**Hand-over after the visit to the school craft-kit maker**

They want a solar toy car that pupils of ten and over build in class. It runs straight ahead on sunlight, or on two AA cells under cloud. Teachers use it to explain the drive, so its turning parts must be visible from above while it runs.

**Volume and cost:** 50,000 kits a year, at no more than €4.00 each for parts and packing.

**The maker:** they have a small workshop of their own and pack by hand. They will pay for three new moulds at most.

**Classroom:** wood glue, side cutters, a bench vice, and a supervised soldering iron and hot-air gun. Nothing may need drilling or adjusting by a pupil.

**What it must accept**
- The solar panel they already buy: 100 × 60 × 2.5 mm, 5 V, 150 mA in full sun.
- Two IEC R6 cells, alkaline or rechargeable, 50 g the pair. Pupils change them without tools and without taking anything off.

**Targets**
- Finished car within 130 long × 110 wide × 95 mm high, to fit the school's storage trays.
- No more than 110 g without cells.
- Rated 3 V and 0.25 W on cells.
- At least 0.4 m/s on a level hard floor, on either type of cell or in full sun.
- Starts up a 1 in 20 playground slope.
- Held by its chassis, it takes a 5 N sideways push at the panel and a 10 N press on its on/off control.
- The control stays on by itself.
- The wheels should look like a road car's.

**Safety:** sunlight must never charge the cells, because pupils will fit alkaline ones. A short circuit must not overheat anything. The buyer will have it assessed to EN IEC 62115.

**Use:** dry, indoors and on playgrounds.

**Design reasoning**

## What the car must pull

At the mass limit the car weighs 110 + 50 = 160 g, or 1.57 N. I take 30 mm wheels on 2 mm axles.

- Axle friction: 0.3 × 1.57 × 1/15 = 0.031 N.
- Wheels on the floor: about 0.015 × 1.57 = 0.024 N.
- Level running therefore takes 0.055 N. A 1 in 20 slope adds 0.078 N, which makes 0.13 N.

The hard case is rechargeable cells, which give only 2.4 V. Whatever protects the cells will take some of that.

## One gear pair, and a motor the panel can start

The panel gives 150 mA at most. A common 130-size toy motor wants several hundred to start. A flat 300-size motor stalls at 150 mA on 3 V with 0.98 mN·m, runs free at 2,600 rpm and accepts 6 V, so it suits both supplies.

With 0.3 V lost in a diode, rechargeable cells leave it 2.1 V:

| Drive | Stall pull | Free speed | Result |
|---|---|---|---|
| Wheels on the motor shaft | 0.046 N | 2.9 m/s | does not start on the level |
| One pair, 50 : 12 | 0.17 N | 0.69 m/s | climbs, and is fast enough |
| Two such pairs | ample | 0.16 m/s | too slow |

The single pair wins. Its pull is 0.98 × 2.1/3 × 4.17 × 0.9 / 15 = 0.17 N. Fresh alkaline cells leave 2.7 V, for 0.22 N and 0.88 m/s free.

The gears are module 0.5. The large one is 25.7 mm across and clears the floor by 2.15 mm. Sixty teeth of the same form would reach 15.35 mm from the axle and touch the floor.

## Keeping the mesh without adjustment

The gear centres are 15.6 mm apart, at 56° above the horizontal. The can then passes the axle with 2.4 mm to spare, or 1.4 mm under its ties. The car's weight takes up the 0.1 mm of radial play in the axle holes and closes the centres to 15.52 mm.

A motor stuck on with foam tape would drift, so the position comes from wood:

- The crossbar has a round seat, 0.8 mm deep, for the can. Two cable ties pull at 11° below the horizontal, inside the seat's arc, so tightening them only seats the can.
- Two 4 × 14 mm dowels bottom in blind holes in the rails and the crossbar. They set its height and place. The 1 mm foam pads round them only hold it while the glue sets.
- One jig drills each rail's axle holes and dowel holes.

The tooth roots are 1.5 modules deep, so the teeth jam only below centres of about 15.33 mm. I expect jigs and fits to scatter the centres by about 0.15 mm each way, which a first batch must confirm. The pinion is 5 mm long and the gear 1.5 mm. It overlaps the gear by 1.75 mm on each side, against an axle float of 0.5 mm each way. That leaves 1.25 mm for the gear's place on its axle, which is too little to trust to a pupil's eye. The maker therefore presses the gear on against a stop, in their own workshop.

## A frame without a mould

Wheel, gear and pinion use up the three moulds. A moulded chassis would be a fourth and the largest, so the frame is plywood strip. Rails, crossbar and mast blocks all come from one 9 mm sheet.

The wood comes to 43 cm³, about 29 g at 0.68 g/cm³. The same strips in solid ABS would weigh 45 g and put the car at its mass limit.

Tape alone would leave the deck's place to the eye, and a deck more than 0.5 mm out of flush can rub a wheel. Two 4 × 10 mm dowels in each rail, 20 mm apart, therefore place it. With 0.1 mm of play each way, its end strays by at most 0.1 + 14 × 0.2/20 = 0.24 mm. They stand 2.5 mm above the tape, so the deck is in place before it sticks.

The cost aim also decides the bearings. Each axle hole carries about 0.4 N over 2 × 10 mm, or 0.02 MPa. Plain 2.2 mm holes in the plywood are enough, and four bushes are saved.

## Panel up, cells across

| Choice | Taken | Rejected, and why |
|---|---|---|
| Panel height | on one mast, 43 mm above the cells | flat on the cells: it must come off to change them |
| Panel direction | long side across the car | long side lengthwise: it covers the pinion |
| Cell holder | 58 mm side across | lengthwise from the same start: the car grows to 133.5 mm |

The mast is 5 mm bamboo. A 5 N push acts 62 mm above the deck and gives 0.31 N·m. Divided by 12.3 mm³, that is 25 MPa, about a quarter of what bamboo bears. A 3 mm deck alone is a short grip for the mast, so a block glued beneath it lengthens the socket to 9.5 mm. A second block on top gives the panel's tape a flat face of 20 × 30 mm.

## Two supplies on one rail

Panel and cells feed the motor in parallel, and the higher voltage wins. A selector switch would leave the choice to the pupil. A diode in the panel's lead would still let the sun charge the cells. The one Schottky diode therefore sits in the cells' lead and costs 0.3 V.

It hangs in a heat-shrink sleeve behind the mast.

A 0.5 A fuse, against 0.15 A at motor stall, links the two cells. Next to the diode it would miss a short at the holder or between the holder's own leads. Between the cells, every short across the pair must pass it: 3 V over some 0.6 Ω in cells and contacts is 5 A, ten times its rating. The holder is ordered with the fuse soldered into two eyelets on its side, in place of the usual link wire.

A latching push switch rated 1 A sits on the crossbar, with 42 mm free above its button. Six leads, 1.3 and 0.9 mm thick, run through one cable tie on the mast, which takes the pull off the joints in that sleeve. The motor's leads pass under the crossbar.

## Materials and processes at 50,000 a year

| Piece | Material | Process | What it asks of the shape |
|---|---|---|---|
| Rails, crossbar, deck, mast blocks | plywood | sawn, jig-drilled; seat cut with a keyseat cutter | straight strips, plain holes |
| Mast, dowels | bamboo | rod faced and chamfered | one diameter each |
| Axles | steel C45, nickel-plated | wire cut and pointed, knurled | one piece for both places |
| Wheels | PP | injection moulded | 1° draft; tread opens along the axis |
| Axle gear | acetal | injection moulded | hub on one side only |
| Pinion | PA6 | injection moulded | straight bore |
| Tapes | foam | die-cut | flat outlines |

Motor, panel, switch, cell holder with its fuse, ties, sleeves and diode are bought.

The wheels press 0.1 mm tight on plain rod. Their blind bores stop on the rod's ends, so the 75 mm rod sets the track and 1 mm of total float. The gear presses on a short knurl.

## Building and mending it

1. Take the axle that comes with its gear pressed on, and the plain one. Pass both through one rail and slide on the other.
2. Glue in the dowels and lay the pads.
3. Press on the pinion and tie the motor into the crossbar's seat. Lower the crossbar on the dowels, which leads the pinion into mesh.
4. Glue deck, lower block and mast together. Lay the long tapes, put glue in the deck's four dowel holes and lower it on its dowels.
5. Press on the wheels.
6. Stick on switch and holder, glue on the upper block, and stick on the panel.
7. Solder the leads, shrink the sleeves and tie the bundle.

Cells lift out by hand. A motor comes out by cutting two ties and unsoldering two leads. A blown fuse is unsoldered from its two eyelets, with the cells out.

## Check against the brief

| Target | Verdict |
|---|---|
| 130 × 110 × 95 mm | met: 117 × 100 × 86 mm |
| 110 g without cells | met by estimate: 95 g; to be weighed |
| 3 V, 0.25 W | met at the motor's working load: 3 V × 0.075 A = 0.23 W; a stalled motor takes 0.45 W |
| 0.4 m/s, cells | to be tested: 0.69 × (1 − 0.055/0.17) = 0.47 m/s on rechargeables, if friction is as assumed |
| 0.4 m/s, full sun | to be tested; level running needs well under 150 mA |
| 1 in 20 slope | to be tested, for friction and grip: the pull is 0.17 N against 0.13 N by calculation |
| 5 N at the panel | to be tested: the mast bends at 25 MPa, and a push at the panel's end also twists it at 5 N × 50 mm / 24.5 mm³ = 10 MPa; deck tape sees 0.06 MPa at its ends |
| 10 N on the control | to be tested on the switch itself; the crossbar sees 0.6 MPa and the rails under 2 MPa |
| Control stays on | met: latching switch |
| Cells changed without tools | met: 33 mm or more free above them |
| Drive visible from above | met: the panel starts behind the gears and the motor |
| Road-car wheels | met: spokes, dummy brake disc and tread |
| The buyer's panel, R6 cells | met: the panel is drawn at its full size; the longest cell, 50.5 mm, leaves its spring 3.4 mm, and that is solid at 2.6 mm |
| Straight ahead | to be tested: 0.1 mm of play each way can turn each axle by 0.2/60, for a curve of 87 × 60/0.4 = 13 m radius; closer axle holes if it strays |
| Playgrounds | to be tested for grit: the open gear runs 2.15 mm above the ground, and needs a guard if it jams |
| No pupil drilling or adjusting | drilling: met. Adjusting: not shown yet. Holes, dowels and seat set the gear centres, but 15.52 − 0.15 = 15.37 mm is only 0.04 mm above jamming, on an expected scatter; if the first batch strays further, the dowels need a closer fit. Four dowels hold the deck within 0.24 mm of flush where 0.5 mm would rub a wheel, and the gear comes pressed on its axle. Switch, holder and panel are still placed by eye; the holder has 1.2 mm to spare at the wheels, and needs its outline marked on the deck if pupils miss that |
| Three moulds | met |
| No charging by sunlight | open: the diode blocks the panel, switch on or off, but for a small reverse leakage that grows with heat. The brief says never, so a diode of lower leakage has to be found, or the buyer has to be asked what may pass |
| Short circuits, EN IEC 62115 | to be tested in one place: a short across both cells sends 5 A through the 0.5 A fuse between them, but a short across one cell alone passes no fuse and has to be tested for heat: 1.5 V over 0.3 Ω is 5 A again, so unless it stays cool the holder's contacts need covers; assessment open |
| €4.00 | not costed: parts and packing have to be priced before release; the fuse may make the holder dearer, and pressing on 50,000 gears is work for the maker; served by the strip frame, plain axle holes, and one axle and one wheel for all places |

These weak spots are still open:

- The cells sit near the idle axle, so the hard driven wheels carry only about 0.6 N. They need a friction coefficient of about 0.2 on the slope, and rubber bands if they slip there.
- Nothing stops a cell going in backward. The holder needs plus contacts that a flat end can't touch.
- The fuse lies bare on the holder's side, 1.8 mm above the top of a wheel. Metal laid across its two ends puts it out of action, so it must get an insulating cover.
- In the dark the panel drains the cells even with the switch off, by an estimated 1 mA or less. Cells should come out for storage. A second diode, in the panel's lead, would stop the drain.

design.py (build123d, millimetres) builds the pieces and their assembly, and ends with product, the parts list, where each made piece names the folder of its shop programs. Its other words: bodies: what moves as one, the first standing still; joins: how the copies of a body hold; joints: a tree, each at 0 in the pose drawn; stops: copies that meet at the end of a range; couples: gears, screws, belts and cables; rolls: how it runs on the floor; springs: their two ends; cables: drawn only; order: each copy with the way it comes from, and how far; show: about six seconds of the product at work; along: threaded on before the wire is fixed; in_place: wound, tied or threaded where it sits; carries: the load of its use; yearly: how many are made in a year; spec: the ratings, loads, sizes and flows of such a product; drives: what moves each axis; tools: tool points with their payload. Part 1 of 2:

FILE: design.py
"""Hybrid solar and battery kit car. X runs from the driven axle to the idle one, Y along the axles, Z up."""

from math import acos, asin, atan2, cos, degrees, hypot, pi, radians, sin, tan

from build123d import *


# Chassis: plywood strips lapped face to face with double-sided foam tape
WHEELBASE = 87
CHASSIS_W = 60
STRIP_W, STRIP_T = 10, 9  # rails and crossbar are ripped from one sheet
RAIL_L = 100
AXLE_HOLE_D, AXLE_HOLE_SINK, AXLE_HOLE_DROP = 2.2, 2.8, 3.5  # hole, its lead-in, its depth under the rail's top
DECK_L, DECK_T, DECK_X = 48, 3, 46
MAST_D, MAST_L, MAST_X = 5, 67, 52.5
STICK_CHAMFER, MAST_HOLE_D, MAST_HOLE_SINK = 0.3, 5.1, 5.7  # a glued dowel with 0.1 of play
BLOCK_W, BLOCK_L, SOCKET_DEPTH, DRILL_POINT = 20, 30, 6.5, 118  # the mast's two sockets, from the rails' sheet
DOWEL_D, DOWEL_L, DOWEL_HOLE_D, DOWEL_HOLE_SINK, PAD_HOLE_D = 4, 14, 4.1, 4.7, 5  # two glued dowels locate and carry the crossbar
DECK_DOWEL_L, DECK_DOWEL_PITCH = 10, 20  # two more in each rail place the deck, and end 0.5 under its top
SEAT_DEPTH, SEAT_L = 0.8, 13  # the can's round seat in the crossbar's face
TAPE_T, TAPE_W, TAPE_R = 1, 10, 0.5
PAD_L, SHORT_TAPE_L, LONG_TAPE_L = 10, 18, 40
HOLDER_TAPE_W, HOLDER_TAPE_L, HOLDER_TAPE_T = 30, 48, 2

# Axles and wheels
AXLE_D = 2
AXLE_L, AXLE_CHAMFER = 75, 0.3  # the rod bottoms in the wheels and so sets the track
WHEEL_BORE, BORE_LEAD = 1.9, 0.3  # the wheels are pressed 0.1 tight on the rod's plain ends
GEAR_BORE, GEAR_KNURL_L = 1.95, 4  # the gear passes only plain rod on its way to the one straight knurl, raised to 2.2
END_FLOAT = 1
WHEEL_D, WHEEL_W = 30, 8.5
TYRE_IN_D, TYRE_CROWN_Z, TYRE_CROWN, TYRE_SHOULDER_R = 26.8, 4.1, 0.3, 1.3
TREAD_RIBS, TREAD_GROOVE, TREAD_BLOCK_L = 75, 0.5, 1.5
CROWN_DEPTH, BACK_DEPTH, SHOULDER_DEPTH = 0.25, 0.65, 0.75  # of the grooves, under the full radius
RIM_D, RIM_IN_D, RIM_PROUD, FACE_T = 23.8, 21.2, 0.3, 2.2
HUB_D, HUB_PROUD, SIDEWALL_T = 4.4, 0.5, 1.1
SPOKE_PAIRS, SPOKE_W, STAR_DEPTH = 5, 1.3, 0.8
WINDOW_FROM, WINDOW_NARROW, WINDOW_WIDE = 4.3, 2.3, 6.4  # the five large windows
DISC_D, DISC_T = 12.4, 1  # a dummy brake disc behind the spokes closes all ten windows near the hub
BACK_RIB_T, BACK_RIB_FOOT, BACK_RIB_ANGLE = 0.8, 1.5, 21  # five ribs in the open back, each behind a spoke
NIB_D, CENTRE_CAP_D, CENTRE_PIP_D, LUG_D, LUG_CIRCLE_D = 1.1, 3.8, 1.8, 0.9, 6
DRAFT, CORNER_R = 1, 0.5  # of the mouldings

# Spur stage, 50 : 12
MODULE, PRESSURE_ANGLE, SHIFT, DEDENDUM, TOOTH_THINNING, ROOT_ROUND = 0.5, 20, 0.3, 1.5, 0.07, 0.2  # the deep root of fine-pitch gears
GEAR_TEETH, GEAR_T, GEAR_HUB_D, GEAR_HUB_L, GEAR_Y = 50, 1.5, 4.5, 4.5, 0.25
GATE_RADIUS, GATE_PIP_D, GATE_RING_D, MARK_DEPTH = 5.3, 1.2, 1.8, 0.15
PINION_TEETH, PINION_L = 12, 5
# The seat and the dowels set the centres. The car's weight takes up the axle's play: 15.52, backlash 0.15, contact ratio 1.5.
# The teeth run from 15.33 to 15.77; jigs and fits scatter by 0.15 each way.
CENTRES = MODULE * (GEAR_TEETH + PINION_TEETH) / 2 + 0.1
MESH_ANGLE = 56
RATIO = GEAR_TEETH / PINION_TEETH

# Motor, size 300; its face is z = 0 and its body lies below
CAN_D, CAN_L, CAN_T = 24.4, 12.5, 0.8
FRONT_BOSS_D, FRONT_BOSS_H, REAR_BOSS_D, REAR_BOSS_H = 6.45, 1, 6.1, 0.6
CAN_EDGE_R, BOSS_EDGE_R, FACE_RING_D, FACE_RING_IN_D, FACE_RING_DEPTH = 1, 0.4, 13, 8, 0.1
FACE_HOLE_D, FACE_HOLE_SINK, FACE_HOLE_CIRCLE_D = 1.7, 2.1, 16.5  # six M1.7, unused
DIMPLE_D, DIMPLE_DEPTH, DIMPLE_PITCH = 0.8, 0.1, 2.4  # in the rear boss
KEY_W, KEY_L, KEY_PITCH, RIVET_D, RIVET_PITCH = 4, 3.4, 17, 1.8, 9  # the brush holder's keys and rivets in the end cover
VENT_L, VENT_W, VENT_PITCH, VENT_D, VENT_CIRCLE_D = 2.4, 1.2, 8.8, 1.6, 12.4
SHAFT_D, SHAFT_OUT = 2, 8.5
MOTOR_Y, MOTOR_CLOCK = 7, -48  # the leads leave toward the crossbar's underside
BUSH_D, BUSH_BORE, BUSH_L, WASHER_D, WASHER_T = 5, 2.04, 1.5, 3.6, 0.2
MAGNET_IN_D, MAGNET_L, CORE_D, CORE_L, CORE_Z = 18.8, 6, 18.2, 3.4, -4.5
POLE_W, SHOE_T, SHOE_ARC, CORE_HUB_D = 2.4, 1.2, 100, 5.6
COIL_FROM, COIL_TO, COIL_T = 3.2, 7, 1.7
SPACER_D, COMMUTATOR_D, COMMUTATOR_L, COMMUTATOR_END = 3, 3.4, 2.2, -11
BRUSH_T, BRUSH_W, BRUSH_Z, BRUSH_SET, TAG_OUT, LEAD_BLOCK_W = 0.1, 1.2, -10, 0.02, 1, 5
BRUSH_PLATE_BORE, BRUSH_PLATE_T, REAR_SEAT, VARISTOR_D, VARISTOR_T, BAR_ARC, ROTOR_FLOAT = 7, 0.6, 0.3, 8, 0.5, 104, 0.1
MOTOR_VOLTS, MOTOR_RPM, MOTOR_RATED, MOTOR_STALL, MESH_EFFICIENCY = 3, 2600, 0.00039, 0.00098, 0.9  # torques in N m
CELL_VOLTS, DIODE_DROP = 1.5, 0.3

# Latching push switch; its underside is z = 0 and its length lies along y. The latch's ramps are left out
SWITCH_L, SWITCH_W, SWITCH_H, SWITCH_WALL = 18, 12, 6.5, 1
SWITCH_OFFSET, SWITCH_Y = 2, -12.5
SWITCH_GROOVE_W, SWITCH_GROOVE_DEPTH, SWITCH_GROOVE_PITCH, SWITCH_CORNER_R, SWITCH_EDGE_R = 1.6, 0.7, 10, 0.8, 0.3
COLLAR_D, COLLAR_H, BUTTON_D, BUTTON_TOP = 8.5, 1.2, 5.4, 10.5
BUTTON_TRAVEL, BUTTON_FLANGE_D, BUTTON_FLANGE_T, BRIDGE_D, BRIDGE_T = 1.5, 6.6, 0.6, 8, 0.2
STEM_D, STEM_L, RETURN_SPRING_D, RETURN_WIRE_D, SPRING_SEAT_Z, CONTACT_GAP = 3.8, 3.5, 3, 0.25, 0.6, 4.6
TAB_W, TAB_T, TAB_Z, TAB_STEP, TAB_OUT = 2.8, 0.3, 2.3, 1.7, 5
SHRINK_T, SHRINK_GRIP, SLEEVE_GRIP_L, SLEEVE_FROM = 0.3, 0.06, 1.5, 0.8
SLEEVE_ROWS = [(0, 3.8, 1.2), (2.5, 4, 1.5), (5, 3.8, 1.9), (7.5, 3.2, 1.9), (10.5, 3.4, 2.6), (13, 3.8, 3.2)]  # along, width, height
SUPPLY_SLEEVE_RISE, MOTOR_SLEEVE_RISE = [0, 0, 0.1, 0.1, 0, -0.4], [0, 0, 0.2, 0.8, 2, 3.2]

# Holder for two AA cells (IEC 60086 size R6, 13.5 to 14.5 x 49.2 to 50.5, pip 5.5 x 1); its underside is z = 0 and the cells lie along y
TRAY_L, TRAY_W, TRAY_H, TRAY_CORNER, TRAY_EDGE_R, TRAY_X = 58, 32, 15.5, 5.5, 0.4, 76.5
TRAY_WALL, END_WALL, TRAY_DRAFT = 1.2, 1.4, 0.6
CELL_PITCH, CELL_Z = 15, 8.5
LIP_FROM, LIP_TO, LIP_ARC = 9, 22.5, 40
RECESS_D, RECESS_DEPTH, EYELET_HOLE_D = 8, 0.6, 2.1  # the stars lie 0.3 under the wall's face, so that nothing flat bridges the two at the leads' end; at the other end the fuse's bare wires stand out
RIB_T, RIB_FOOT, RIB_TOP, RIDGE_H = 1, 4.2, 13, 1.8
DIVIDER_L, DIVIDER_T, DIVIDER_WAIST, DIVIDER_TOP = 32, 0.5, 7, 10  # it keeps each cell under its lips: the way out is 13.2 wide
LEAD_RIB_OUT, LINK_RIB_OUT = 1.4, 1.7  # each stops 0.3 short of a cell's shoulder
LINK_SLOT_W, LINK_GAP = 2.4, 0.8
LEAD_WINDOW_W, LEAD_WINDOW_H, LEAD_WINDOW_R = 6.4, 4, 1.2
FIXING_HOLE_D, FIXING_SINK_D, FIXING_PITCH = 2.4, 3.6, 20
SYMBOL_L, SYMBOL_W, SYMBOL_PIP, SYMBOL_LINE, SYMBOL_DEPTH, SIGN_L, SIGN_PITCH = 38, 6.5, 2.5, 0.5, 0.2, 3, 31  # a cell with its poles in each bay's floor
WIRE_D, EYE_R, SPRING_BASE_R, SPRING_TIP_R = 0.6, 1.4, 4.1, 2.8  # the coil is open 5 across, for the eyelet's head and its anvil
SPRING_PITCH, SPRING_TURNS = 2.5, 4  # 10.6 free in the empty bay and 2.6 solid; a cell presses it to between 5.3 and 3.4, with 5 to 7 N
EYELET_D, EYELET_BORE, EYELET_HEAD_D, EYELET_HEAD_T, STAR_D, STAR_T, PETAL_W = 2, 1.5, 3.8, 0.4, 5.2, 0.3, 1.2
STRAND_LOOP_D, STRAND_T, STRAND_W, STRAND_L, STRAND_ANGLE = 3.4, 0.3, 0.6, 5, 25  # a lead's bare end; the angle is from straight down

# Solar panel, ten cells in series; its underside is z = 0
PANEL_L, PANEL_W, PANEL_T, BOARD_T, MENISCUS_W = 100, 60, 2.5, 1, 2.5
PANEL_OFFSET = 3.5  # its middle lies behind the mast
CELLS, CELL_L, CELL_W, CELL_T, CELL_STEP = 10, 55, 8.7, 0.3, 9.2
BAND_W, BAND_L = 3.5, 98
RIBBON_W, RIBBON_REACH, FOIL_T = 1.5, 3, 0.1
SOLDER_PAD, SOLDER_PAD_Y, SOLDER_PAD_X = 4, 20, 3
VIA_OFFSET = 0.8  # each via stands under the lower leg of an end ribbon

# Cable ties, leads, the splice with the cells' diode, and the fuse between the cells
TIE_W, TIE_T, TIE_HEAD_W, TIE_HEAD_H, TIE_TAIL = 2.5, 1, 4.2, 2.8, 0.8
MOTOR_TIE_Y, MAST_TIE_Z, BUNDLE_OFFSET = 13.4, 42, 3.6
LEAD_D, MOTOR_LEAD_D = 1.3, 0.9
SPLICE_D, SPLICE_L, SPLICE_LEAN = 3.2, 19, 9
FUSE_D, FUSE_L, FUSE_WIRE_D, FUSE_LEG, FUSE_GAP = 2.4, 7, 0.6, 2.8, 0.1  # its wires are bent into two of the holder's eyelets; the gap is to the holder's wall
DIODE_L, DIODE_WIRE_L = 3.5, 2  # as thick as the fuse, with the same wires, cropped

# Places that follow from the sizes
AXLE_Z = WHEEL_D / 2
RAIL_Y = (CHASSIS_W - STRIP_W) / 2
RAIL_TOP = AXLE_Z + AXLE_HOLE_DROP
WHEEL_Y = (CHASSIS_W + END_FLOAT) / 2 + HUB_PROUD
WHEEL_BORE_END = AXLE_L / 2 - WHEEL_Y
MOTOR_X = CENTRES * cos(radians(MESH_ANGLE))
MOTOR_Z = AXLE_Z + CENTRES * sin(radians(MESH_ANGLE))
CROSSBAR_X = MOTOR_X + CAN_D / 2 - SEAT_DEPTH + STRIP_T / 2
SEAT_Y = MOTOR_Y + CAN_L / 2
POINT_SLOPE = 1 / tan(radians(DRILL_POINT / 2))
DOWEL_DEPTH = (DOWEL_L - TAPE_T) / 2 - ((DOWEL_HOLE_D - DOWEL_D) / 2 + STICK_CHAMFER) * POINT_SLOPE  # a dowel bottoms in both drill points
LAP_Z = RAIL_TOP + TAPE_T
CROSSBAR_TOP = LAP_Z + STRIP_W
DECK_TOP = LAP_Z + DECK_T
MAST_FOOT = LAP_Z - SOCKET_DEPTH
MAST_TOP = MAST_FOOT + MAST_L - SOCKET_DEPTH + STRIP_T  # of the upper block
SWITCH_X, SWITCH_Z = CROSSBAR_X + SWITCH_OFFSET, CROSSBAR_TOP + TAPE_T
TRAY_Z = DECK_TOP + HOLDER_TAPE_T
PANEL_X, PANEL_Z = MAST_X + PANEL_OFFSET, MAST_TOP + TAPE_T
CAN_IN_D = CAN_D - 2 * CAN_T
BUTTON_FOOT = SWITCH_H - SWITCH_WALL - BUTTON_FLANGE_T
SWITCH_SEAM_Z = TAB_Z + TAB_T
BRIDGE_Z = SWITCH_SEAM_Z + BUTTON_TRAVEL
TRAY_SLOPE = tan(radians(TRAY_DRAFT))
BAY_END = TRAY_L / 2 - END_WALL
EYELET_WALL = END_WALL - RECESS_DEPTH
DECK_DOWEL_X = [DECK_X + (DECK_L + way * DECK_DOWEL_PITCH) / 2 for way in (-1, 1)]
SUPPLY_SHARE = (2 * CELL_VOLTS - DIODE_DROP) / MOTOR_VOLTS

ON_BASE = (Align.CENTER, Align.CENTER, Align.MIN)
HANGING = (Align.CENTER, Align.CENTER, Align.MAX)


def polar(radius, angle):
    return radius * cos(radians(angle)), radius * sin(radians(angle))


def both_sides(points):
    """A closed outline from its half at positive x, listed upward."""
    return points + [(-x, y) for x, y in reversed(points)]


def sector(inner, outer, arc):
    """A piece of a ring, about the x axis."""
    with BuildSketch() as ring:
        Circle(outer)
        Circle(inner, mode=Mode.SUBTRACT)
        Polygon((0, 0), polar(2 * outer, -arc / 2), (2 * outer, 0), polar(2 * outer, arc / 2), align=None, mode=Mode.INTERSECT)
    return ring.sketch


def tube(outer_d, inner_d, length):
    with BuildPart() as ring:
        Cylinder(outer_d / 2, length, align=ON_BASE)
        Cylinder(inner_d / 2, length, align=ON_BASE, mode=Mode.SUBTRACT)
    return ring.part


# ---------------------------------------------------------------- wood, tape and axles


def socket(hole_d, sink_d, depth):
    """The room that a drill leaves in a blind hole; its mouth is z = 0."""
    r, lead_in = hole_d / 2, (sink_d - hole_d) / 2
    with BuildPart() as room:
        with BuildSketch(Plane.XZ):
            Polygon((0, 0), (0, -depth - r * POINT_SLOPE), (r, -depth), (r, -lead_in), (r + lead_in, 0), align=None)
        revolve(axis=Axis.Z)
    return room.part


def make_rail():
    """Its top face is z = 0. One jig drills the axles' holes and the dowels'."""
    dowel_socket = socket(DOWEL_HOLE_D, DOWEL_HOLE_SINK, DOWEL_DEPTH)
    with BuildPart() as rail:
        Box(RAIL_L, STRIP_W, STRIP_T, align=HANGING)
        for side in (1, -1):
            with Locations(Plane((0, side * STRIP_W / 2, -AXLE_HOLE_DROP), x_dir=(1, 0, 0), z_dir=(0, side, 0))):
                with GridLocations(WHEELBASE, 0, 2, 1):
                    CounterSinkHole(AXLE_HOLE_D / 2, AXLE_HOLE_SINK / 2, STRIP_W, 90)
        with Locations(*[(x - WHEELBASE / 2, 0) for x in (CROSSBAR_X, *DECK_DOWEL_X)]):
            add(dowel_socket, mode=Mode.SUBTRACT)
    return rail.part


def make_crossbar():
    """The seat wraps the can from 21 degrees under its axis to 7 above. The ties pull at 11 under, near its middle."""
    dowel_socket = socket(DOWEL_HOLE_D, DOWEL_HOLE_SINK, DOWEL_DEPTH)
    with BuildPart() as crossbar:
        Box(STRIP_T, CHASSIS_W, STRIP_W, align=ON_BASE)
        with Locations((MOTOR_X - CROSSBAR_X, SEAT_Y, MOTOR_Z - LAP_Z)):
            Cylinder(CAN_D / 2, SEAT_L, rotation=(90, 0, 0), mode=Mode.SUBTRACT)
        with GridLocations(0, 2 * RAIL_Y, 1, 2):
            add(dowel_socket, rotation=(180, 0, 0), mode=Mode.SUBTRACT)
    return crossbar.part


def make_deck():
    """The mast's hole is the origin."""
    with BuildPart() as deck:
        with Locations((DECK_X + DECK_L / 2 - MAST_X, 0)):
            Box(DECK_L, CHASSIS_W, DECK_T, align=ON_BASE)
            with GridLocations(DECK_DOWEL_PITCH, 2 * RAIL_Y, 2, 2):
                Hole(DOWEL_HOLE_D / 2)
        with Locations((0, 0, DECK_T)):
            CounterSinkHole(MAST_HOLE_D / 2, MAST_HOLE_SINK / 2, DECK_T, 90)
    return deck.part


def stick(diameter, length):
    with BuildPart() as rod:
        Cylinder(diameter / 2, length, align=ON_BASE)
        chamfer(rod.edges().filter_by(GeomType.CIRCLE), STICK_CHAMFER)
    return rod.part


def make_mast():
    return stick(MAST_D, MAST_L)


def make_dowel():
    return stick(DOWEL_D, DOWEL_L)


def make_deck_dowel():
    return stick(DOWEL_D, DECK_DOWEL_L)


def make_mast_block():
    """A blind socket, whose mouth is the origin."""
    # one deepens the deck's hole, the other gives the panel's tape a flat face
    mast_socket = socket(MAST_HOLE_D, MAST_HOLE_SINK, SOCKET_DEPTH)
    with BuildPart() as block:
        with Locations((PANEL_OFFSET, 0)):
            Box(BLOCK_W, BLOCK_L, STRIP_T, align=HANGING)
        add(mast_socket, mode=Mode.SUBTRACT)
    return block.part


def tape(length, width=TAPE_W, thickness=TAPE_T, holes=()):
    """The holes, listed by their places along the tape, let dowels through."""
    with BuildPart() as pad:
        with BuildSketch():
            RectangleRounded(width, length, TAPE_R)
            for y in holes:
                with Locations((0, y)):
                    Circle(PAD_HOLE_D / 2, mode=Mode.SUBTRACT)
        extrude(amount=thickness)
    return pad.part


def make_tape_pad():
    """It lies round a dowel, and holds the crossbar while the glue sets."""
    return tape(PAD_L, holes=[0])


def make_short_tape():
    return tape(SHORT_TAPE_L)


def make_long_tape():
    return tape(LONG_TAPE_L, holes=[-DECK_DOWEL_PITCH / 2, DECK_DOWEL_PITCH / 2])


def make_holder_tape():
    return tape(HOLDER_TAPE_L, HOLDER_TAPE_W, HOLDER_TAPE_T)


def make_axle():
    """Knurled under the gear only; the idle axle is the same piece."""
    # the knurl is drawn plain, like a thread
    with BuildPart() as axle:
        Cylinder(AXLE_D / 2, AXLE_L)
        chamfer(axle.edges().filter_by(GeomType.CIRCLE), AXLE_CHAMFER)
    return axle.part


# ---------------------------------------------------------------- wheel and gears


def wheel_window():
    """One large window, along y; the spokes are what stays beside it."""
    with BuildSketch() as window:
        Polygon(*both_sides([(WINDOW_NARROW / 2, WINDOW_FROM), (WINDOW_WIDE / 2, RIM_IN_D / 2)]), align=None)
        Circle(RIM_IN_D / 2 - 0.2, mode=Mode.INTERSECT)
        fillet(window.vertices(), 0.9)
        with Locations((0, RIM_IN_D / 2 - 0.4)):
            Circle(NIB_D / 2, mode=Mode.SUBTRACT)
    return window.sketch


def wheel_star():
    """The sunk star between the five pairs of spokes."""
    with BuildSketch() as spoke_pair:
        Polygon(*both_sides([(WINDOW_NARROW / 2, WINDOW_FROM), (WINDOW_WIDE / 2, RIM_IN_D / 2)]), align=None)
        offset(amount=SPOKE_W)
    with BuildSketch() as star:
        Circle(RIM_IN_D / 2)
        with PolarLocations(0, SPOKE_PAIRS):
            add(spoke_pair.sketch, mode=Mode.SUBTRACT)
    return star.sketch


def tread_row(start, length, floor, phase):
    """A row of cross grooves; phase shifts it by parts of a rib."""
    with BuildPart() as groove:
        with BuildSketch(Plane.XY.offset(start)):
            with Locations((floor, 0)):
                Rectangle(2, TREAD_GROOVE, align=(Align.MIN, Align.CENTER))
        extrude(amount=length, taper=-DRAFT)
    return [groove.part.rotate(Axis.Z, (k + phase) * 360 / TREAD_RIBS) for k in range(TREAD_RIBS)]


def make_wheel():
    """The open back is z = 0."""
    r, slope, back, side = WHEEL_D / 2, tan(radians(DRAFT)), WHEEL_W - FACE_T, WHEEL_W - RIM_PROUD
    below, above = TYRE_CROWN_Z - TREAD_BLOCK_L, TYRE_CROWN_Z + TREAD_BLOCK_L
    shoulder, sidewall = (r - TYRE_CROWN - 0.05, side - TYRE_SHOULDER_R), (r - TYRE_CROWN - TYRE_SHOULDER_R - 0.1, side)
    with BuildPart() as wheel:
        with BuildSketch(Plane.XZ) as section:
            with BuildLine():
                Polyline(sidewall, (RIM_D / 2, side), (RIM_D / 2, WHEEL_W), (0, WHEEL_W), (0, WHEEL_BORE_END),
                         (WHEEL_BORE / 2, WHEEL_BORE_END), (WHEEL_BORE / 2, BORE_LEAD - HUB_PROUD), (WHEEL_BORE / 2 + BORE_LEAD, -HUB_PROUD),
                         (HUB_D / 2, -HUB_PROUD), (HUB_D / 2 + (back + HUB_PROUD) * slope, back), (RIM_D / 2 - 0.6, back),
                         (RIM_D / 2, side - SIDEWALL_T), (TYRE_IN_D / 2 - (side - SIDEWALL_T) * slope, side - SIDEWALL_T),
                         (TYRE_IN_D / 2, 0), (r - TYRE_CROWN - below * slope, 0), (r - TYRE_CROWN, below), (r - 0.03, below + TYRE_CROWN), (r, TYRE_CROWN_Z),
                         (r - 0.03, above - TYRE_CROWN), (r - TYRE_CROWN, above), shoulder)
                TangentArc(sidewall, shoulder, tangent=(1, 0))
            make_face()
            fillet([v for v in section.vertices() if back - 0.01 < v.Y < side - SIDEWALL_T + 0.01 and HUB_D / 2 < v.X < TYRE_IN_D / 2], CORNER_R)
        revolve(axis=Axis.Z)
        # back: five ribs from the hub to the tyre
        with BuildSketch(Plane.XY.offset(side - SIDEWALL_T)) as ribs:
            with PolarLocations((HUB_D + TYRE_IN_D) / 4, SPOKE_PAIRS, start_angle=90 - BACK_RIB_ANGLE):
                Rectangle((TYRE_IN_D - HUB_D) / 2 + BACK_RIB_T, BACK_RIB_T)
        extrude(ribs.sketch, amount=BACK_RIB_FOOT + SIDEWALL_T - side, taper=DRAFT / 2)
        # face: sunk star, ten windows over the brake disc, centre cap and five dummy wheel nuts
        star = wheel_star()
        with BuildSketch(Plane.XY.offset(WHEEL_W)) as sunk:
            add(star)
            Circle(CENTRE_PIP_D / 2, mode=Mode.SUBTRACT)
        extrude(sunk.sketch, amount=-STAR_DEPTH, mode=Mode.SUBTRACT)
        with BuildSketch(Plane.XY.offset(WHEEL_W)) as pockets:
            with PolarLocations(0, SPOKE_PAIRS):
                add(wheel_window())
        extrude(pockets.sketch, amount=DISC_T - FACE_T, mode=Mode.SUBTRACT)
        with BuildSketch(Plane.XY.offset(WHEEL_W)) as windows:
            add(star)
            with PolarLocations(0, SPOKE_PAIRS):
                add(wheel_window())
            Circle(DISC_D / 2, mode=Mode.SUBTRACT)
        extrude(windows.sketch, amount=-FACE_T, mode=Mode.SUBTRACT)
        with BuildSketch(Plane.XY.offset(WHEEL_W - STAR_DEPTH)) as trim:
            Circle(CENTRE_CAP_D / 2)
            with PolarLocations(LUG_CIRCLE_D / 2, SPOKE_PAIRS, start_angle=-90):
                Circle(LUG_D / 2)
        extrude(trim.sketch, amount=STAR_DEPTH / 2)
        # tread: four staggered rows; the two at the crown stand proud, so that every groove opens along the axis
        add(tread_row(below, -below, r - BACK_DEPTH, 0) + tread_row(TYRE_CROWN_Z, TREAD_BLOCK_L, r - CROWN_DEPTH, 0)
            + tread_row(TYRE_CROWN_Z, -TREAD_BLOCK_L, r - CROWN_DEPTH, 0.5) + tread_row(above, WHEEL_W - above, r - SHOULDER_DEPTH, 0.5), mode=Mode.SUBTRACT)
    return wheel.part


def gear_outline(teeth, shift):
    """Involute spur teeth; the first points along x."""
    alpha, pitch_r = radians(PRESSURE_ANGLE), MODULE * teeth / 2
    base_r, root_r, tip_r = pitch_r * cos(alpha), pitch_r + MODULE * (shift - DEDENDUM), pitch_r + MODULE * (shift + 1)
    thickness = MODULE * (pi / 2 + 2 * shift * tan(alpha)) - TOOTH_THINNING

    def half_angle(radius):
        roll = acos(min(base_r / radius, 1))
        return degrees(thickness / (2 * pitch_r) + tan(alpha) - alpha - tan(roll) + roll)

    foot_r = root_r + ROOT_ROUND
    radii = [foot_r + (tip_r - foot_r) * k / 5 for k in range(6)]
    with BuildSketch() as outline:
        with BuildLine():
            for tooth in range(teeth):
                at, step = tooth * 360 / teeth, 360 / teeth
                rising = [polar(radius, at - half_angle(radius)) for radius in radii]
                falling = [polar(radius, at + half_angle(radius)) for radius in reversed(radii)]
                Spline(*rising)
                ThreePointArc(rising[-1], polar(tip_r, at), falling[0])
                Spline(*falling)
                ThreePointArc(falling[-1], polar(root_r, at + step / 2), polar(foot_r, at + step - half_angle(foot_r)))
        make_face()
    return outline.sketch


def make_axle_gear():
    with BuildPart() as gear:
        extrude(gear_outline(GEAR_TEETH, -SHIFT), amount=GEAR_T)
        with BuildSketch(Plane.XY.offset(GEAR_T)):
            Circle(GEAR_HUB_D / 2)
        extrude(amount=GEAR_HUB_L - GEAR_T, taper=DRAFT)
        fillet([e for e in gear.edges(Select.LAST) if e.is_closed and abs(e.center().Z - GEAR_T) < 0.01], CORNER_R)
        with BuildSketch():  # the sunk ring round the bore, and the gate's dimple
            Circle(GEAR_HUB_D / 2)
            with Locations((0, -GATE_RADIUS)):
                Circle(GATE_RING_D / 2)
                Circle(GATE_PIP_D / 2, mode=Mode.SUBTRACT)
        extrude(amount=MARK_DEPTH, mode=Mode.SUBTRACT)
        with Locations((0, 0, GEAR_HUB_L)):
            CounterSinkHole(GEAR_BORE / 2, GEAR_BORE / 2 + BORE_LEAD, GEAR_HUB_L, 90)
    return gear.part


def make_pinion():
    with BuildPart() as pinion:
        extrude(gear_outline(PINION_TEETH, SHIFT), amount=PINION_L)
        with Locations((0, 0, PINION_L)):
            CounterSinkHole(GEAR_BORE / 2, GEAR_BORE / 2 + BORE_LEAD, PINION_L, 90)
    return pinion.part


# ---------------------------------------------------------------- cell holder, bought as one unit with its leads


def bay_end(z):
    """y of an end wall's drafted inner face."""
    return BAY_END + (z - CELL_Z) * TRAY_SLOPE


def lip_reliefs():
    """The room under the four lips."""
    # it runs down through the floor, where the mould's blades come up
    r, middle, half = (TRAY_W - CELL_PITCH) / 2 - TRAY_WALL, (LIP_FROM + LIP_TO) / 2, (LIP_TO - LIP_FROM) / 2
    x, z = polar(r, LIP_ARC + 4)
    apex, spring = (CELL_PITCH / 2 + x, CELL_Z + z), (CELL_PITCH / 2 + r, CELL_Z)
    with BuildPart() as relief:
        with BuildSketch(Plane.XZ):
            with BuildLine():
                Polyline(apex, (apex[0] - 0.8, 0), (spring[0] + CELL_Z * TRAY_SLOPE, 0), spring)
                RadiusArc(spring, apex, -r)
            make_face()
        extrude(amount=TRAY_L / 2, both=True)
        with BuildSketch(Plane.YZ):
            with Locations((middle, 0), (-middle, 0)):
                Polygon(*both_sides([(half + 0.9, 0), (half + 0.1, TRAY_H)]), align=None)
        extrude(amount=TRAY_W, mode=Mode.INTERSECT)
        mirror(about=Plane.YZ)
    return relief.part


def lips():
    """Four lips that curl over the cells and hold them down."""
    r, middle, half = (TRAY_W - CELL_PITCH) / 2, (LIP_FROM + LIP_TO) / 2, (LIP_TO - LIP_FROM) / 2
    with BuildPart() as lip:
        with BuildSketch(Plane.XZ):
            with Locations((CELL_PITCH / 2, CELL_Z)):
                add(sector(r - TRAY_WALL - 0.2, r, LIP_ARC), rotation=LIP_ARC / 2)
        extrude(amount=TRAY_L / 2, both=True)
        with BuildSketch(Plane.YZ) as side_view:
            with Locations((middle, CELL_Z), (-middle, CELL_Z)):
                Polygon(*both_sides([(half, 0), (half - 0.8, polar(r, LIP_ARC)[1] + 0.1)]), align=None)
            fillet(side_view.vertices().group_by(Axis.Y)[-1], 2)
        extrude(amount=TRAY_W, mode=Mode.INTERSECT)
        mirror(about=Plane.YZ)
    return lip.part


def divider():
    """The ridge's middle rises into a thin wall between the cells."""
    with BuildPart() as wall:
        with BuildSketch(Plane.XZ):
            Polygon(*both_sides([(RIB_T / 2, TRAY_WALL), (DIVIDER_T / 2, DIVIDER_WAIST), (DIVIDER_T / 2, DIVIDER_TOP)]), align=None)
        extrude(amount=TRAY_L / 2, both=True)
        with BuildSketch(Plane.YZ) as side_view:
            Polygon(*both_sides([(LIP_TO, TRAY_WALL), (DIVIDER_L / 2, DIVIDER_TOP)]), align=None)
            fillet(side_view.vertices().group_by(Axis.Y)[-1], 2)
        extrude(amount=RIB_T, both=True, mode=Mode.INTERSECT)
    return wall.part


def cell_symbol():
    """A cell's outline with its plus toward +y."""
    with BuildSketch() as symbol:
        Rectangle(SYMBOL_W, SYMBOL_L)
        with Locations((0, SYMBOL_L / 2)):
            Rectangle(SYMBOL_PIP, SYMBOL_PIP)
        Rectangle(SYMBOL_W - 2 * SYMBOL_LINE, SYMBOL_L - 2 * SYMBOL_LINE, mode=Mode.SUBTRACT)
        with GridLocations(0, SIGN_PITCH, 1, 2):
            Rectangle(SIGN_L, SYMBOL_LINE)
        with Locations((0, SIGN_PITCH / 2)):
            Rectangle(SYMBOL_LINE, SIGN_L)
    return symbol.sketch


def make_holder_tray():
    """The leads leave at +y; at -y a fuse links the two cells."""
    w = TRAY_W / 2
    with BuildPart() as tray:
        with BuildSketch(Plane.XZ) as end_view:
            Polygon(*both_sides([(w - CELL_Z * TRAY_SLOPE, 0), (w, CELL_Z), (w - (TRAY_H - CELL_Z) * TRAY_SLOPE, TRAY_H)]), align=None)
            fillet(end_view.vertices().group_by(Axis.Y)[-1], TRAY_CORNER)
        extrude(amount=TRAY_L / 2, both=True)
        fillet(tray.faces().filter_by(Plane.XZ).edges(), TRAY_EDGE_R)
        # the bay, and side walls that end at the cells' axes
        with BuildPart(mode=Mode.SUBTRACT) as bay:
            with BuildSketch(Plane.XY.offset(CELL_Z)):
                Rectangle(TRAY_W - 2 * TRAY_WALL, 2 * BAY_END)
            extrude(amount=TRAY_WALL - CELL_Z, taper=TRAY_DRAFT)
            fillet(bay.edges().group_by(Axis.Z)[0], TRAY_WALL / 4)
        with BuildSketch(Plane.YZ):
            Polygon(*both_sides([(BAY_END, CELL_Z), (bay_end(TRAY_H), TRAY_H)]), align=None)
        extrude(amount=TRAY_W, both=True, mode=Mode.SUBTRACT)
        add(lips())
        add(lip_reliefs(), mode=Mode.SUBTRACT)
        # a ridge between the cells, which rises into a rib on each end wall
        with BuildPart():
            with BuildSketch(Plane.YZ):
                Polygon(*both_sides([(BAY_END + 0.2, TRAY_WALL), (BAY_END + 0.2, RIB_TOP)]), align=None)
                far, near, ridge = BAY_END - LEAD_RIB_OUT, LINK_RIB_OUT - BAY_END, TRAY_WALL + RIDGE_H
                Polygon((far - 0.15, ridge), (far, RIB_TOP), (near, RIB_TOP), (near + 0.15, ridge), align=None, mode=Mode.SUBTRACT)
            extrude(amount=RIB_T, both=True)
            with BuildSketch(Plane.XZ):
                Polygon(*both_sides([(RIB_T / 2 + RIB_TOP * TRAY_SLOPE, 0), (RIB_T / 2, RIB_TOP)]), align=None)
            extrude(amount=TRAY_L / 2, both=True, mode=Mode.INTERSECT)
        add(divider())
        add(tray_openings(), mode=Mode.SUBTRACT)
        with BuildSketch(Plane.XY.offset(TRAY_WALL)) as symbols:
            with PolarLocations(CELL_PITCH / 2, 2):
                add(cell_symbol())
        extrude(symbols.sketch, amount=-SYMBOL_DEPTH, mode=Mode.SUBTRACT)
        # eyelet holes in sunk rings, and two countersunk fixing holes
        for end in (1, -1):
            with Locations(Plane((0, end * TRAY_L / 2, CELL_Z), x_dir=(1, 0, 0), z_dir=(0, end, 0))):
                with GridLocations(CELL_PITCH, 0, 2, 1):
                    CounterBoreHole(EYELET_HOLE_D / 2, RECESS_D / 2, RECESS_DEPTH, END_WALL + 0.2)
        with Locations((CELL_PITCH / 2, FIXING_PITCH / 2, TRAY_WALL), (-CELL_PITCH / 2, -FIXING_PITCH / 2, TRAY_WALL)):
            CounterSinkHole(FIXING_HOLE_D / 2, FIXING_SINK_D / 2, TRAY_WALL, 90)
    return tray.part


def tray_openings():
    """The slot at -y, made for a link wire and left empty here, and the leads' rounded window at +y."""
    with BuildPart() as openings:
        with Locations((0, -TRAY_L / 2, RIB_FOOT)):
            Box(LINK_SLOT_W, END_WALL + LINK_GAP, RIB_TOP - RIB_FOOT, align=(Align.CENTER, Align.MIN, Align.MIN))
        with BuildSketch(Plane.XZ.offset(-TRAY_L / 2)):
            with Locations((0, TRAY_WALL + LEAD_WINDOW_H / 2)):
                RectangleRounded(LEAD_WINDOW_W, LEAD_WINDOW_H, LEAD_WINDOW_R)
        extrude(amount=END_WALL + LEAD_RIB_OUT + LEAD_D)
    return openings.part


def coil_points():
    """A conical left-hand coil about z. It starts at +y on the base circle and heads for +x."""
    steps = 12 * SPRING_TURNS
    return [(*polar(SPRING_BASE_R + (SPRING_TIP_R - SPRING_BASE_R) * k / steps, 90 - 30 * k), SPRING_PITCH * k / 12) for k in range(steps + 1)]


def make_lead_spring():
    """An eye for the eyelet; the conical coil round it; a flat last turn for the cell's minus end."""
    with BuildPart() as spring:
        with BuildLine() as path:
            CenterArc((0, 0), EYE_R, 180, -270)
            CenterArc((0, (SPRING_BASE_R - EYE_R) / 2), (SPRING_BASE_R + EYE_R) / 2, -90, -180)
            Spline(*coil_points(), tangents=((1, 0, 0), (1, 0, 0)), tangent_scalars=(1, 1))
            CenterArc((0, 0, SPRING_TURNS * SPRING_PITCH), SPRING_TIP_R, 90, -270)
        wire = path.wire()
        with BuildSketch(Plane(wire @ 0, z_dir=wire % 0)):
            Circle(WIRE_D / 2)
        sweep(path=wire)
    return spring.part


def make_contact_washer():
    """As thick as a spring's eye, it brings the eyelet's head out to the cell's pip."""
    return tube(EYELET_HEAD_D, EYELET_HOLE_D, WIRE_D)


def make_lead_end():
    """A lead's stripped, tinned strands, looped round an eyelet and pressed flat under its head. They run off toward -y."""
    # the insulation begins outside the cell's pip and the spring's base turn, and clears the cell's shoulder by 0.4
    with BuildPart() as strands:
        with BuildSketch():
            Circle(STRAND_LOOP_D / 2)
            Rectangle(STRAND_W, STRAND_L, align=(Align.CENTER, Align.MAX))
            Circle(EYELET_D / 2, mode=Mode.SUBTRACT)
        extrude(amount=STRAND_T)
    return strands.part


def eyelet(grip):
    """As set: the head lies below z = 0, and the shank is split into a star of six petals beyond the grip."""
    with BuildPart() as rivet:
        Cylinder(EYELET_HEAD_D / 2, EYELET_HEAD_T, align=HANGING)
        fillet(rivet.edges().filter_by(GeomType.CIRCLE).sort_by(Axis.Z)[0], EYELET_HEAD_T * 0.75)
        Cylinder(EYELET_D / 2, grip, align=ON_BASE)
        with BuildSketch(Plane.XY.offset(grip)):
            Circle(EYELET_D / 2 + PETAL_W / 2)
            with PolarLocations(0, 3, start_angle=30):
                SlotOverall(STAR_D, PETAL_W)
        extrude(amount=STAR_T)
        Hole(EYELET_BORE / 2)
    return rivet.part


def make_spring_eyelet():
    """One holds a spring's eye at -y, the other the washer. The fuse's wires are soldered into both."""
    return eyelet(EYELET_WALL + WIRE_D)


def make_minus_eyelet():
    """It clamps the lead spring's eye on the black lead's end."""
    return eyelet(EYELET_WALL + STRAND_T + WIRE_D)


def make_plus_eyelet():
    """It clamps the red lead's end; its face stays clear for the cell's pip."""
    return eyelet(EYELET_WALL + STRAND_T)


# ---------------------------------------------------------------- motor, bought as one unit


def make_motor_can():
    with BuildPart() as can:
        Cylinder(CAN_D / 2, CAN_L, align=HANGING)
        fillet(can.edges().filter_by(GeomType.CIRCLE).sort_by(Axis.Z)[-1], CAN_EDGE_R)
        Cylinder(FRONT_BOSS_D / 2, FRONT_BOSS_H, align=ON_BASE)
        fillet(can.edges().filter_by(GeomType.CIRCLE).sort_by(Axis.Z)[-1], BOSS_EDGE_R)
        with Locations((0, 0, -CAN_T)):
            Cylinder(CAN_IN_D / 2, CAN_L, align=HANGING, mode=Mode.SUBTRACT)
        Hole(BUSH_D / 2)
        with BuildSketch():  # the coined ring round the boss
            Circle(FACE_RING_D / 2)
            Circle(FACE_RING_IN_D / 2, mode=Mode.SUBTRACT)
        extrude(amount=-FACE_RING_DEPTH, mode=Mode.SUBTRACT)
        with PolarLocations(FACE_HOLE_CIRCLE_D / 2, 6):
            CounterSinkHole(FACE_HOLE_D / 2, FACE_HOLE_SINK / 2, CAN_T, 90)
        with Locations((CAN_D / 2, 0, -CAN_L)):  # the notch for the leads
            Box(3, LEAD_BLOCK_W, CAN_L + BRUSH_Z + BRUSH_W, align=ON_BASE, mode=Mode.SUBTRACT)
        with Locations((0, 0, -CAN_L)):  # four stakes hold the end cover
            with PolarLocations(CAN_D / 2, 4, start_angle=45):
                Box(0.6, 3, 1, align=ON_BASE, mode=Mode.SUBTRACT)
        with Locations((0, 0, -1.8)):  # two dents stop the magnet
            with PolarLocations(CAN_D / 2, 2, start_angle=150):
                Box(0.6, 2, 1.2, mode=Mode.SUBTRACT)
    return can.part


def holder_keys():
    with BuildSketch() as keys:
        with GridLocations(0, KEY_PITCH, 1, 2):
            RectangleRounded(KEY_W, KEY_L, CORNER_R)
        with GridLocations(RIVET_PITCH, KEY_PITCH, 2, 2):
            Circle(RIVET_D / 2)
    return keys.sketch


def make_motor_cover():
    """Its outer face is z = 0."""
    with BuildPart() as cover:
        Cylinder(CAN_IN_D / 2, CAN_T, align=ON_BASE)
        Cylinder(REAR_BOSS_D / 2, REAR_BOSS_H, align=HANGING)
        fillet(cover.edges().filter_by(GeomType.CIRCLE).sort_by(Axis.Z)[0], BOSS_EDGE_R)
        with Locations((0, 0, -REAR_BOSS_H)):
            with GridLocations(DIMPLE_PITCH, 0, 2, 1):
                Cylinder(DIMPLE_D / 2, DIMPLE_DEPTH, align=ON_BASE, mode=Mode.SUBTRACT)
        with Locations((0, 0, -REAR_SEAT)):
            Cylinder(BUSH_D / 2, 2, align=ON_BASE, mode=Mode.SUBTRACT)
        with BuildSketch():
            add(holder_keys())
            with GridLocations(0, VENT_PITCH, 1, 2):
                SlotOverall(VENT_L, VENT_W)
            with PolarLocations(VENT_CIRCLE_D / 2, 2, start_angle=10):
                Circle(VENT_D / 2)
        extrude(amount=CAN_T, mode=Mode.SUBTRACT)
    return cover.part


def make_brush_holder():
    """It lies on the cover's inner face, which is z = 0."""
    top = CAN_L - CAN_T + BRUSH_Z + BRUSH_W
    with BuildPart() as holder:
        add(tube(CAN_IN_D, BRUSH_PLATE_BORE, BRUSH_PLATE_T))
        extrude(holder_keys(), amount=0.1 - CAN_T)
        with BuildSketch():  # the block that carries both brushes out through the can
            with Locations((CAN_D / 2, 0)):
                Rectangle(10, LEAD_BLOCK_W)
            Circle(CAN_D / 2, mode=Mode.INTERSECT)
        extrude(amount=top)
        with Locations((CAN_D / 2, 0, top - BRUSH_W)):
            with GridLocations(0, COMMUTATOR_D + BRUSH_T - 2 * BRUSH_SET, 1, 2):
                Box(12, BRUSH_T, BRUSH_W, mode=Mode.SUBTRACT)
    return holder.part


def make_brush():
    """A forked leaf whose outer end is the solder tag. It is set to press on the commutator."""
    with BuildPart() as brush:
        with BuildSketch(Plane.XZ):
            with Locations((-1.2, 0)):
                Rectangle(CAN_D / 2 + TAG_OUT + 1.2, BRUSH_W, align=(Align.MIN, Align.CENTER))
                Rectangle(10, 0.2, mode=Mode.SUBTRACT)
        extrude(amount=BRUSH_T / 2, both=True)
    return brush.part


def make_motor_magnet():
    return tube(CAN_IN_D, MAGNET_IN_D, MAGNET_L)


def make_motor_bush():
    return tube(BUSH_D, BUSH_BORE, BUSH_L)


def make_thrust_washer():
    return tube(WASHER_D, SHAFT_D, WASHER_T)


def make_motor_shaft():
    with BuildPart() as shaft:
        with Locations((0, 0, SHAFT_OUT)):
            Cylinder(SHAFT_D / 2, SHAFT_OUT + CAN_L + 0.2, align=HANGING)
        chamfer(shaft.edges().filter_by(GeomType.CIRCLE), 0.2)
    return shaft.part


def make_rotor_core():
    """A stack of three-pole laminations, with a spacer hub toward the front bush."""
    with BuildPart() as core:
        with BuildSketch():
            Circle(CORE_HUB_D / 2)
            with PolarLocations(0, 3):
                Rectangle(CORE_D / 2 - SHOE_T / 2, POLE_W, align=(Align.MIN, Align.CENTER))
                add(sector(CORE_D / 2 - SHOE_T, CORE_D / 2, SHOE_ARC))
        extrude(amount=CORE_L / 2, both=True)
        Cylinder(SPACER_D / 2, -CORE_Z - CAN_T - WASHER_T - ROTOR_FLOAT, align=ON_BASE)
        Hole(SHAFT_D / 2)
    return core.part


def make_rotor_coil():
    with BuildPart() as coil:
        with BuildSketch(Plane.YZ.offset(COIL_FROM)):
            RectangleRounded(POLE_W + 2 * COIL_T, CORE_L + 2 * COIL_T, COIL_T)
        extrude(amount=COIL_TO - COIL_FROM)
        fillet(coil.faces().filter_by(Axis.X).edges(), COIL_T / 2)
        Box(CORE_D, POLE_W, CORE_L, mode=Mode.SUBTRACT)
    return coil.part


def make_commutator_hub():
    """Its end at the rear thrust washer is z = 0."""
    with BuildPart() as hub:
        Cylinder(SPACER_D / 2, CORE_Z - CORE_L / 2 - COMMUTATOR_END, align=ON_BASE)
        with Locations((0, 0, COMMUTATOR_L + VARISTOR_T)):
            Cylinder(CORE_HUB_D / 2, 0.6, align=ON_BASE)
        Hole(SHAFT_D / 2)
    return hub.part


def make_commutator_bar():
    with BuildPart() as bar:
        extrude(sector(SPACER_D / 2, COMMUTATOR_D / 2, BAR_ARC), amount=COMMUTATOR_L + VARISTOR_T)
    return bar.part


def make_varistor_ring():
    return tube(VARISTOR_D, COMMUTATOR_D, VARISTOR_T)


# ---------------------------------------------------------------- switch, bought as one unit


def switch_grooves():
    """Two upright grooves in each long side."""
    with BuildSketch() as grooves:
        with GridLocations(SWITCH_W, SWITCH_GROOVE_PITCH, 2, 2):
            RectangleRounded(2 * SWITCH_GROOVE_DEPTH, SWITCH_GROOVE_W, SWITCH_EDGE_R)
    return grooves.sketch


def make_switch_case():
    """The base; the terminals lie in its top face."""
    with BuildPart() as case:
        with BuildSketch():
            RectangleRounded(SWITCH_W, SWITCH_L, SWITCH_CORNER_R)
        extrude(amount=SWITCH_SEAM_Z)
        extrude(switch_grooves(), amount=SWITCH_SEAM_Z, mode=Mode.SUBTRACT)
        with Locations((0, 0, TAB_Z)):
            Cylinder(BRIDGE_D / 2 + 0.2, SWITCH_H, align=ON_BASE, mode=Mode.SUBTRACT)
            with GridLocations(0, SWITCH_L, 1, 2):
                Box(TAB_W, SWITCH_L - CONTACT_GAP, TAB_T, align=ON_BASE, mode=Mode.SUBTRACT)
        with Locations((0, 0, SPRING_SEAT_Z)):
            Cylinder(RETURN_SPRING_D / 2 + 0.2, SWITCH_H, align=ON_BASE, mode=Mode.SUBTRACT)
    return case.part


def make_switch_lid():
    """A cap over the plunger. Its seam with the base is z = 0."""
    height = SWITCH_H - SWITCH_SEAM_Z
    with BuildPart() as lid:
        with BuildSketch():
            RectangleRounded(SWITCH_W, SWITCH_L, SWITCH_CORNER_R)
        extrude(amount=height)
        fillet(lid.edges().group_by(Axis.Z)[-1], SWITCH_EDGE_R)
        extrude(switch_grooves(), amount=height, mode=Mode.SUBTRACT)
        with Locations((0, 0, height)):
            Cylinder(COLLAR_D / 2, COLLAR_H, align=ON_BASE)
        fillet(lid.edges().filter_by(GeomType.CIRCLE).sort_by(Axis.Z)[-1], SWITCH_EDGE_R)
        Cylinder(BRIDGE_D / 2 + 0.2, height - SWITCH_WALL, align=ON_BASE, mode=Mode.SUBTRACT)
        Hole(BUTTON_D / 2 + 0.1)
    return lid.part


def make_switch_button():
    """Its flange's underside is z = 0."""
    with BuildPart() as button:
        Cylinder(BUTTON_D / 2, BUTTON_TOP - BUTTON_FOOT, align=ON_BASE)
        fillet(button.edges().filter_by(GeomType.CIRCLE).sort_by(Axis.Z)[-1], 0.4)
        Cylinder(BUTTON_FLANGE_D / 2, BUTTON_FLANGE_T, align=ON_BASE)
        Cylinder(STEM_D / 2, STEM_L, align=ON_BASE, mode=Mode.SUBTRACT)
    return button.part


def make_switch_ratchet():
    """A crown of six teeth, which turns on by one at each push and so latches and frees the bridge in turn."""
    height = BUTTON_FOOT - BRIDGE_Z - BRIDGE_T
    with BuildPart() as ratchet:
        Cylinder(STEM_D / 2, height + STEM_L, align=ON_BASE)
        with BuildSketch():
            Circle(2.5)
            with PolarLocations(0, 6):
                add(sector(2, BUTTON_FLANGE_D / 2, 30))
        extrude(amount=height)
    return ratchet.part


def make_switch_bridge():
    with BuildPart() as bridge:
        Cylinder(BRIDGE_D / 2, BRIDGE_T, align=ON_BASE)
    return bridge.part


def make_switch_spring():
    return tube(RETURN_SPRING_D, RETURN_SPRING_D - 2 * RETURN_WIRE_D, BRIDGE_Z - SPRING_SEAT_Z)


def make_switch_terminal():
    """A strip that leaves the case's end, steps down and runs on as the solder tab."""
    end, low = SWITCH_L / 2 + 0.6, TAB_Z - TAB_STEP
    with BuildPart() as terminal:
        with BuildSketch(Plane.YZ) as strip:
            Polygon((CONTACT_GAP / 2, TAB_Z), (end - TAB_T, TAB_Z), (end - TAB_T, low), (end + TAB_OUT, low),
                    (end + TAB_OUT, low + TAB_T), (end, low + TAB_T), (end, TAB_Z + TAB_T), (CONTACT_GAP / 2, TAB_Z + TAB_T), align=None)
            bends = strip.vertices().filter_by_position(Axis.X, end - 2 * TAB_T, end + TAB_T).sort_by(Axis.Y)
            fillet([bends[0], bends[-1]], 1.5 * TAB_T)
            fillet([bends[1], bends[2]], TAB_T / 2)
        extrude(amount=TAB_W / 2, both=True)
        with Locations((0, end + TAB_OUT - 1.4, 0)):
            Hole(0.7)
    return terminal.part


# ---------------------------------------------------------------- solar panel, bought as one unit


def cell_places():
    return [(k - (CELLS - 1) / 2) * CELL_STEP for k in range(CELLS)]


def panel_track(end):
    """Copper from the string's end, through the board and along its back to a solder pad."""
    via, x = end * CELLS * CELL_STEP / 2 + VIA_OFFSET, end * SOLDER_PAD_X
    with BuildPart() as track:
        with BuildSketch():
            with Locations((x, SOLDER_PAD_Y)):
                Rectangle(SOLDER_PAD, SOLDER_PAD)
            with Locations((x, (via + SOLDER_PAD_Y) / 2)):
                Rectangle(RIBBON_W, abs(via - SOLDER_PAD_Y))
            with Locations((x / 2, via)):
                Rectangle(SOLDER_PAD_X + RIBBON_W, RIBBON_W)
        extrude(amount=FOIL_T)
        with Locations((0, via)):
            Cylinder(0.5, BOARD_T, align=ON_BASE)
    return track.part


def make_panel_plus():
    return panel_track(-1)


def make_panel_minus():
    return panel_track(1)


def make_panel_board():
    with BuildPart() as board:
        Box(PANEL_W, PANEL_L, BOARD_T, align=ON_BASE)
        add([make_panel_plus(), make_panel_minus()], mode=Mode.SUBTRACT)
    return board.part


def make_panel_cell():
    with BuildPart() as cell:
        Box(CELL_L, CELL_W, CELL_T, align=ON_BASE)
        Box(RIBBON_W, CELL_W, FOIL_T, align=ON_BASE, mode=Mode.SUBTRACT)  # the ribbon's bed
    return cell.part


def make_panel_ribbon():
    """From the top of one cell to the underside of the next; the gap between them is y = 0."""
    reach, t = RIBBON_REACH, FOIL_T
    with BuildPart() as ribbon:
        with BuildSketch(Plane.YZ):
            Polygon((-reach, CELL_T), (-t / 2, CELL_T), (-t / 2, 0), (reach, 0), (reach, t), (t / 2, t), (t / 2, CELL_T + t), (-reach, CELL_T + t), align=None)
        extrude(amount=RIBBON_W / 2, both=True)
    return ribbon.part


def make_panel_band():
    """Black tape over the ribbons."""
    with BuildPart() as band:
        Box(BAND_W, BAND_L, FOIL_T, align=ON_BASE)
    return band.part

def make_panel_resin():
    """Poured over the cells; it draws down to the board at the edges. The board's top is z = 0."""
    with BuildPart() as resin:
        for plane, width, mode in ((Plane.XZ, PANEL_W, Mode.ADD), (Plane.YZ, PANEL_L, Mode.INTERSECT)):
            edge, top = (width / 2, 0.2), (width / 2 - MENISCUS_W, PANEL_T - BOARD_T)
            with BuildSketch(plane):
                with BuildLine():
                    Polyline((0, 0), (width / 2, 0), edge)
                    TangentArc(top, edge, tangent=(1, 0))
                    Line(top, (0, top[1]))
                    mirror(about=Plane.YZ)
                make_face()
            extrude(amount=PANEL_L, both=True, mode=mode)
        with Locations(*[(0, y) for y in cell_places()]):
            Box(CELL_L, CELL_W, CELL_T, align=ON_BASE, mode=Mode.SUBTRACT)
        Box(BAND_W, BAND_L, CELL_T + 2 * FOIL_T, align=ON_BASE, mode=Mode.SUBTRACT)
    return resin.part


# ---------------------------------------------------------------- cable ties, sleeves, fuse and diode, as fitted


def cable_tie(loop, head):
    """A strap round the sketch loop, with its head and cut tail at the location head, which points outward along x."""
    with BuildPart() as tie:
        with BuildSketch() as strap:
            add(loop)
            offset(amount=TIE_T)
            add(loop, mode=Mode.SUBTRACT)
        extrude(strap.sketch, amount=TIE_W / 2, both=True)
        with BuildPart() as lock:
            with Locations(head * Pos(TIE_T + TIE_HEAD_H / 2, 0)):
                Box(TIE_HEAD_H, TIE_HEAD_W, TIE_HEAD_W)
            fillet(lock.edges(), 0.5)
            with Locations(head * Pos(TIE_T + TIE_HEAD_H, 0)):
                Box(2 * TIE_TAIL, TIE_T, TIE_W)
    return tie.part


def motor_tie(head_z):
    """Round the can and the crossbar together; the motor's axis is the origin."""
    x, r = CROSSBAR_X + STRIP_T / 2 - MOTOR_X, CAN_D / 2
    top, bottom = (x, CROSSBAR_TOP - MOTOR_Z), (x, LAP_Z - MOTOR_Z)
    upper, lower = (polar(r, degrees(atan2(y, x) + way * acos(r / hypot(x, y)))) for (x, y), way in ((top, 1), (bottom, -1)))
    with BuildSketch() as loop:
        with BuildLine():
            Polyline(lower, bottom, top, upper)
            ThreePointArc(upper, (-r, 0), lower)
        make_face()
    return cable_tie(loop.sketch, Pos(x, head_z - MOTOR_Z))


def make_inner_motor_tie():
    return motor_tie(LAP_Z + TIE_HEAD_W / 2 + 0.4)


def make_outer_motor_tie():
    return motor_tie(CROSSBAR_TOP - TIE_HEAD_W / 2 - 0.4)


def make_mast_tie():
    with BuildSketch() as loop:
        with Locations((-BUNDLE_OFFSET / 2, 0)):
            SlotCenterToCenter(BUNDLE_OFFSET, MAST_D)
    return cable_tie(loop.sketch, Pos(-BUNDLE_OFFSET, 0) * Rot(0, 0, 220) * Pos(MAST_D / 2 - 0.4, 0))


def shrunk(rows):
    """Heat-shrink tube along y through rows of (y, z, inner width, inner height)."""
    with BuildPart() as sleeve:
        for wall, mode in ((SHRINK_T, Mode.ADD), (0, Mode.SUBTRACT)):
            for y, z, width, height in rows:
                with BuildSketch(Plane((0, y, z), x_dir=(1, 0, 0), z_dir=(0, 1, 0))):
                    Ellipse(width / 2 + wall, height / 2 + wall)
            loft(mode=mode)
    return sleeve.part


def tab_sleeve(rises):
    """It is shrunk flat on a switch tab at y = 0, and opens out over the twisted leads."""
    rows = [(y, rise, width, height) for (y, width, height), rise in zip(SLEEVE_ROWS, rises)]
    with BuildPart() as sleeve:
        add(shrunk(rows))
        with BuildSketch(Plane.XZ):
            Ellipse(rows[0][2] / 2 + SHRINK_T / 2, rows[0][3] / 2 + SHRINK_T / 2)
            Rectangle(TAB_W - SHRINK_GRIP, TAB_T - SHRINK_GRIP, mode=Mode.SUBTRACT)
        extrude(amount=-SLEEVE_GRIP_L)
    return sleeve.part


def make_supply_sleeve():
    return tab_sleeve(SUPPLY_SLEEVE_RISE)


def make_motor_sleeve():
    return tab_sleeve(MOTOR_SLEEVE_RISE)


def make_splice_sleeve():
    """It is shrunk on the diode, and covers its two joints."""
    mouth, grip = SPLICE_D - 2 * SHRINK_T, FUSE_D - SHRINK_GRIP
    rows = [(-SPLICE_L / 2, mouth - 0.4), (-DIODE_L / 2, grip), (DIODE_L / 2, grip), (SPLICE_L / 2, mouth + 0.1)]
    with BuildPart() as sleeve:
        with BuildSketch():
            Polygon(*[(bore / 2 + SHRINK_T, y) for y, bore in rows], *[(bore / 2, y) for y, bore in reversed(rows)], align=None)
        revolve(axis=Axis.Y)
    return sleeve.part
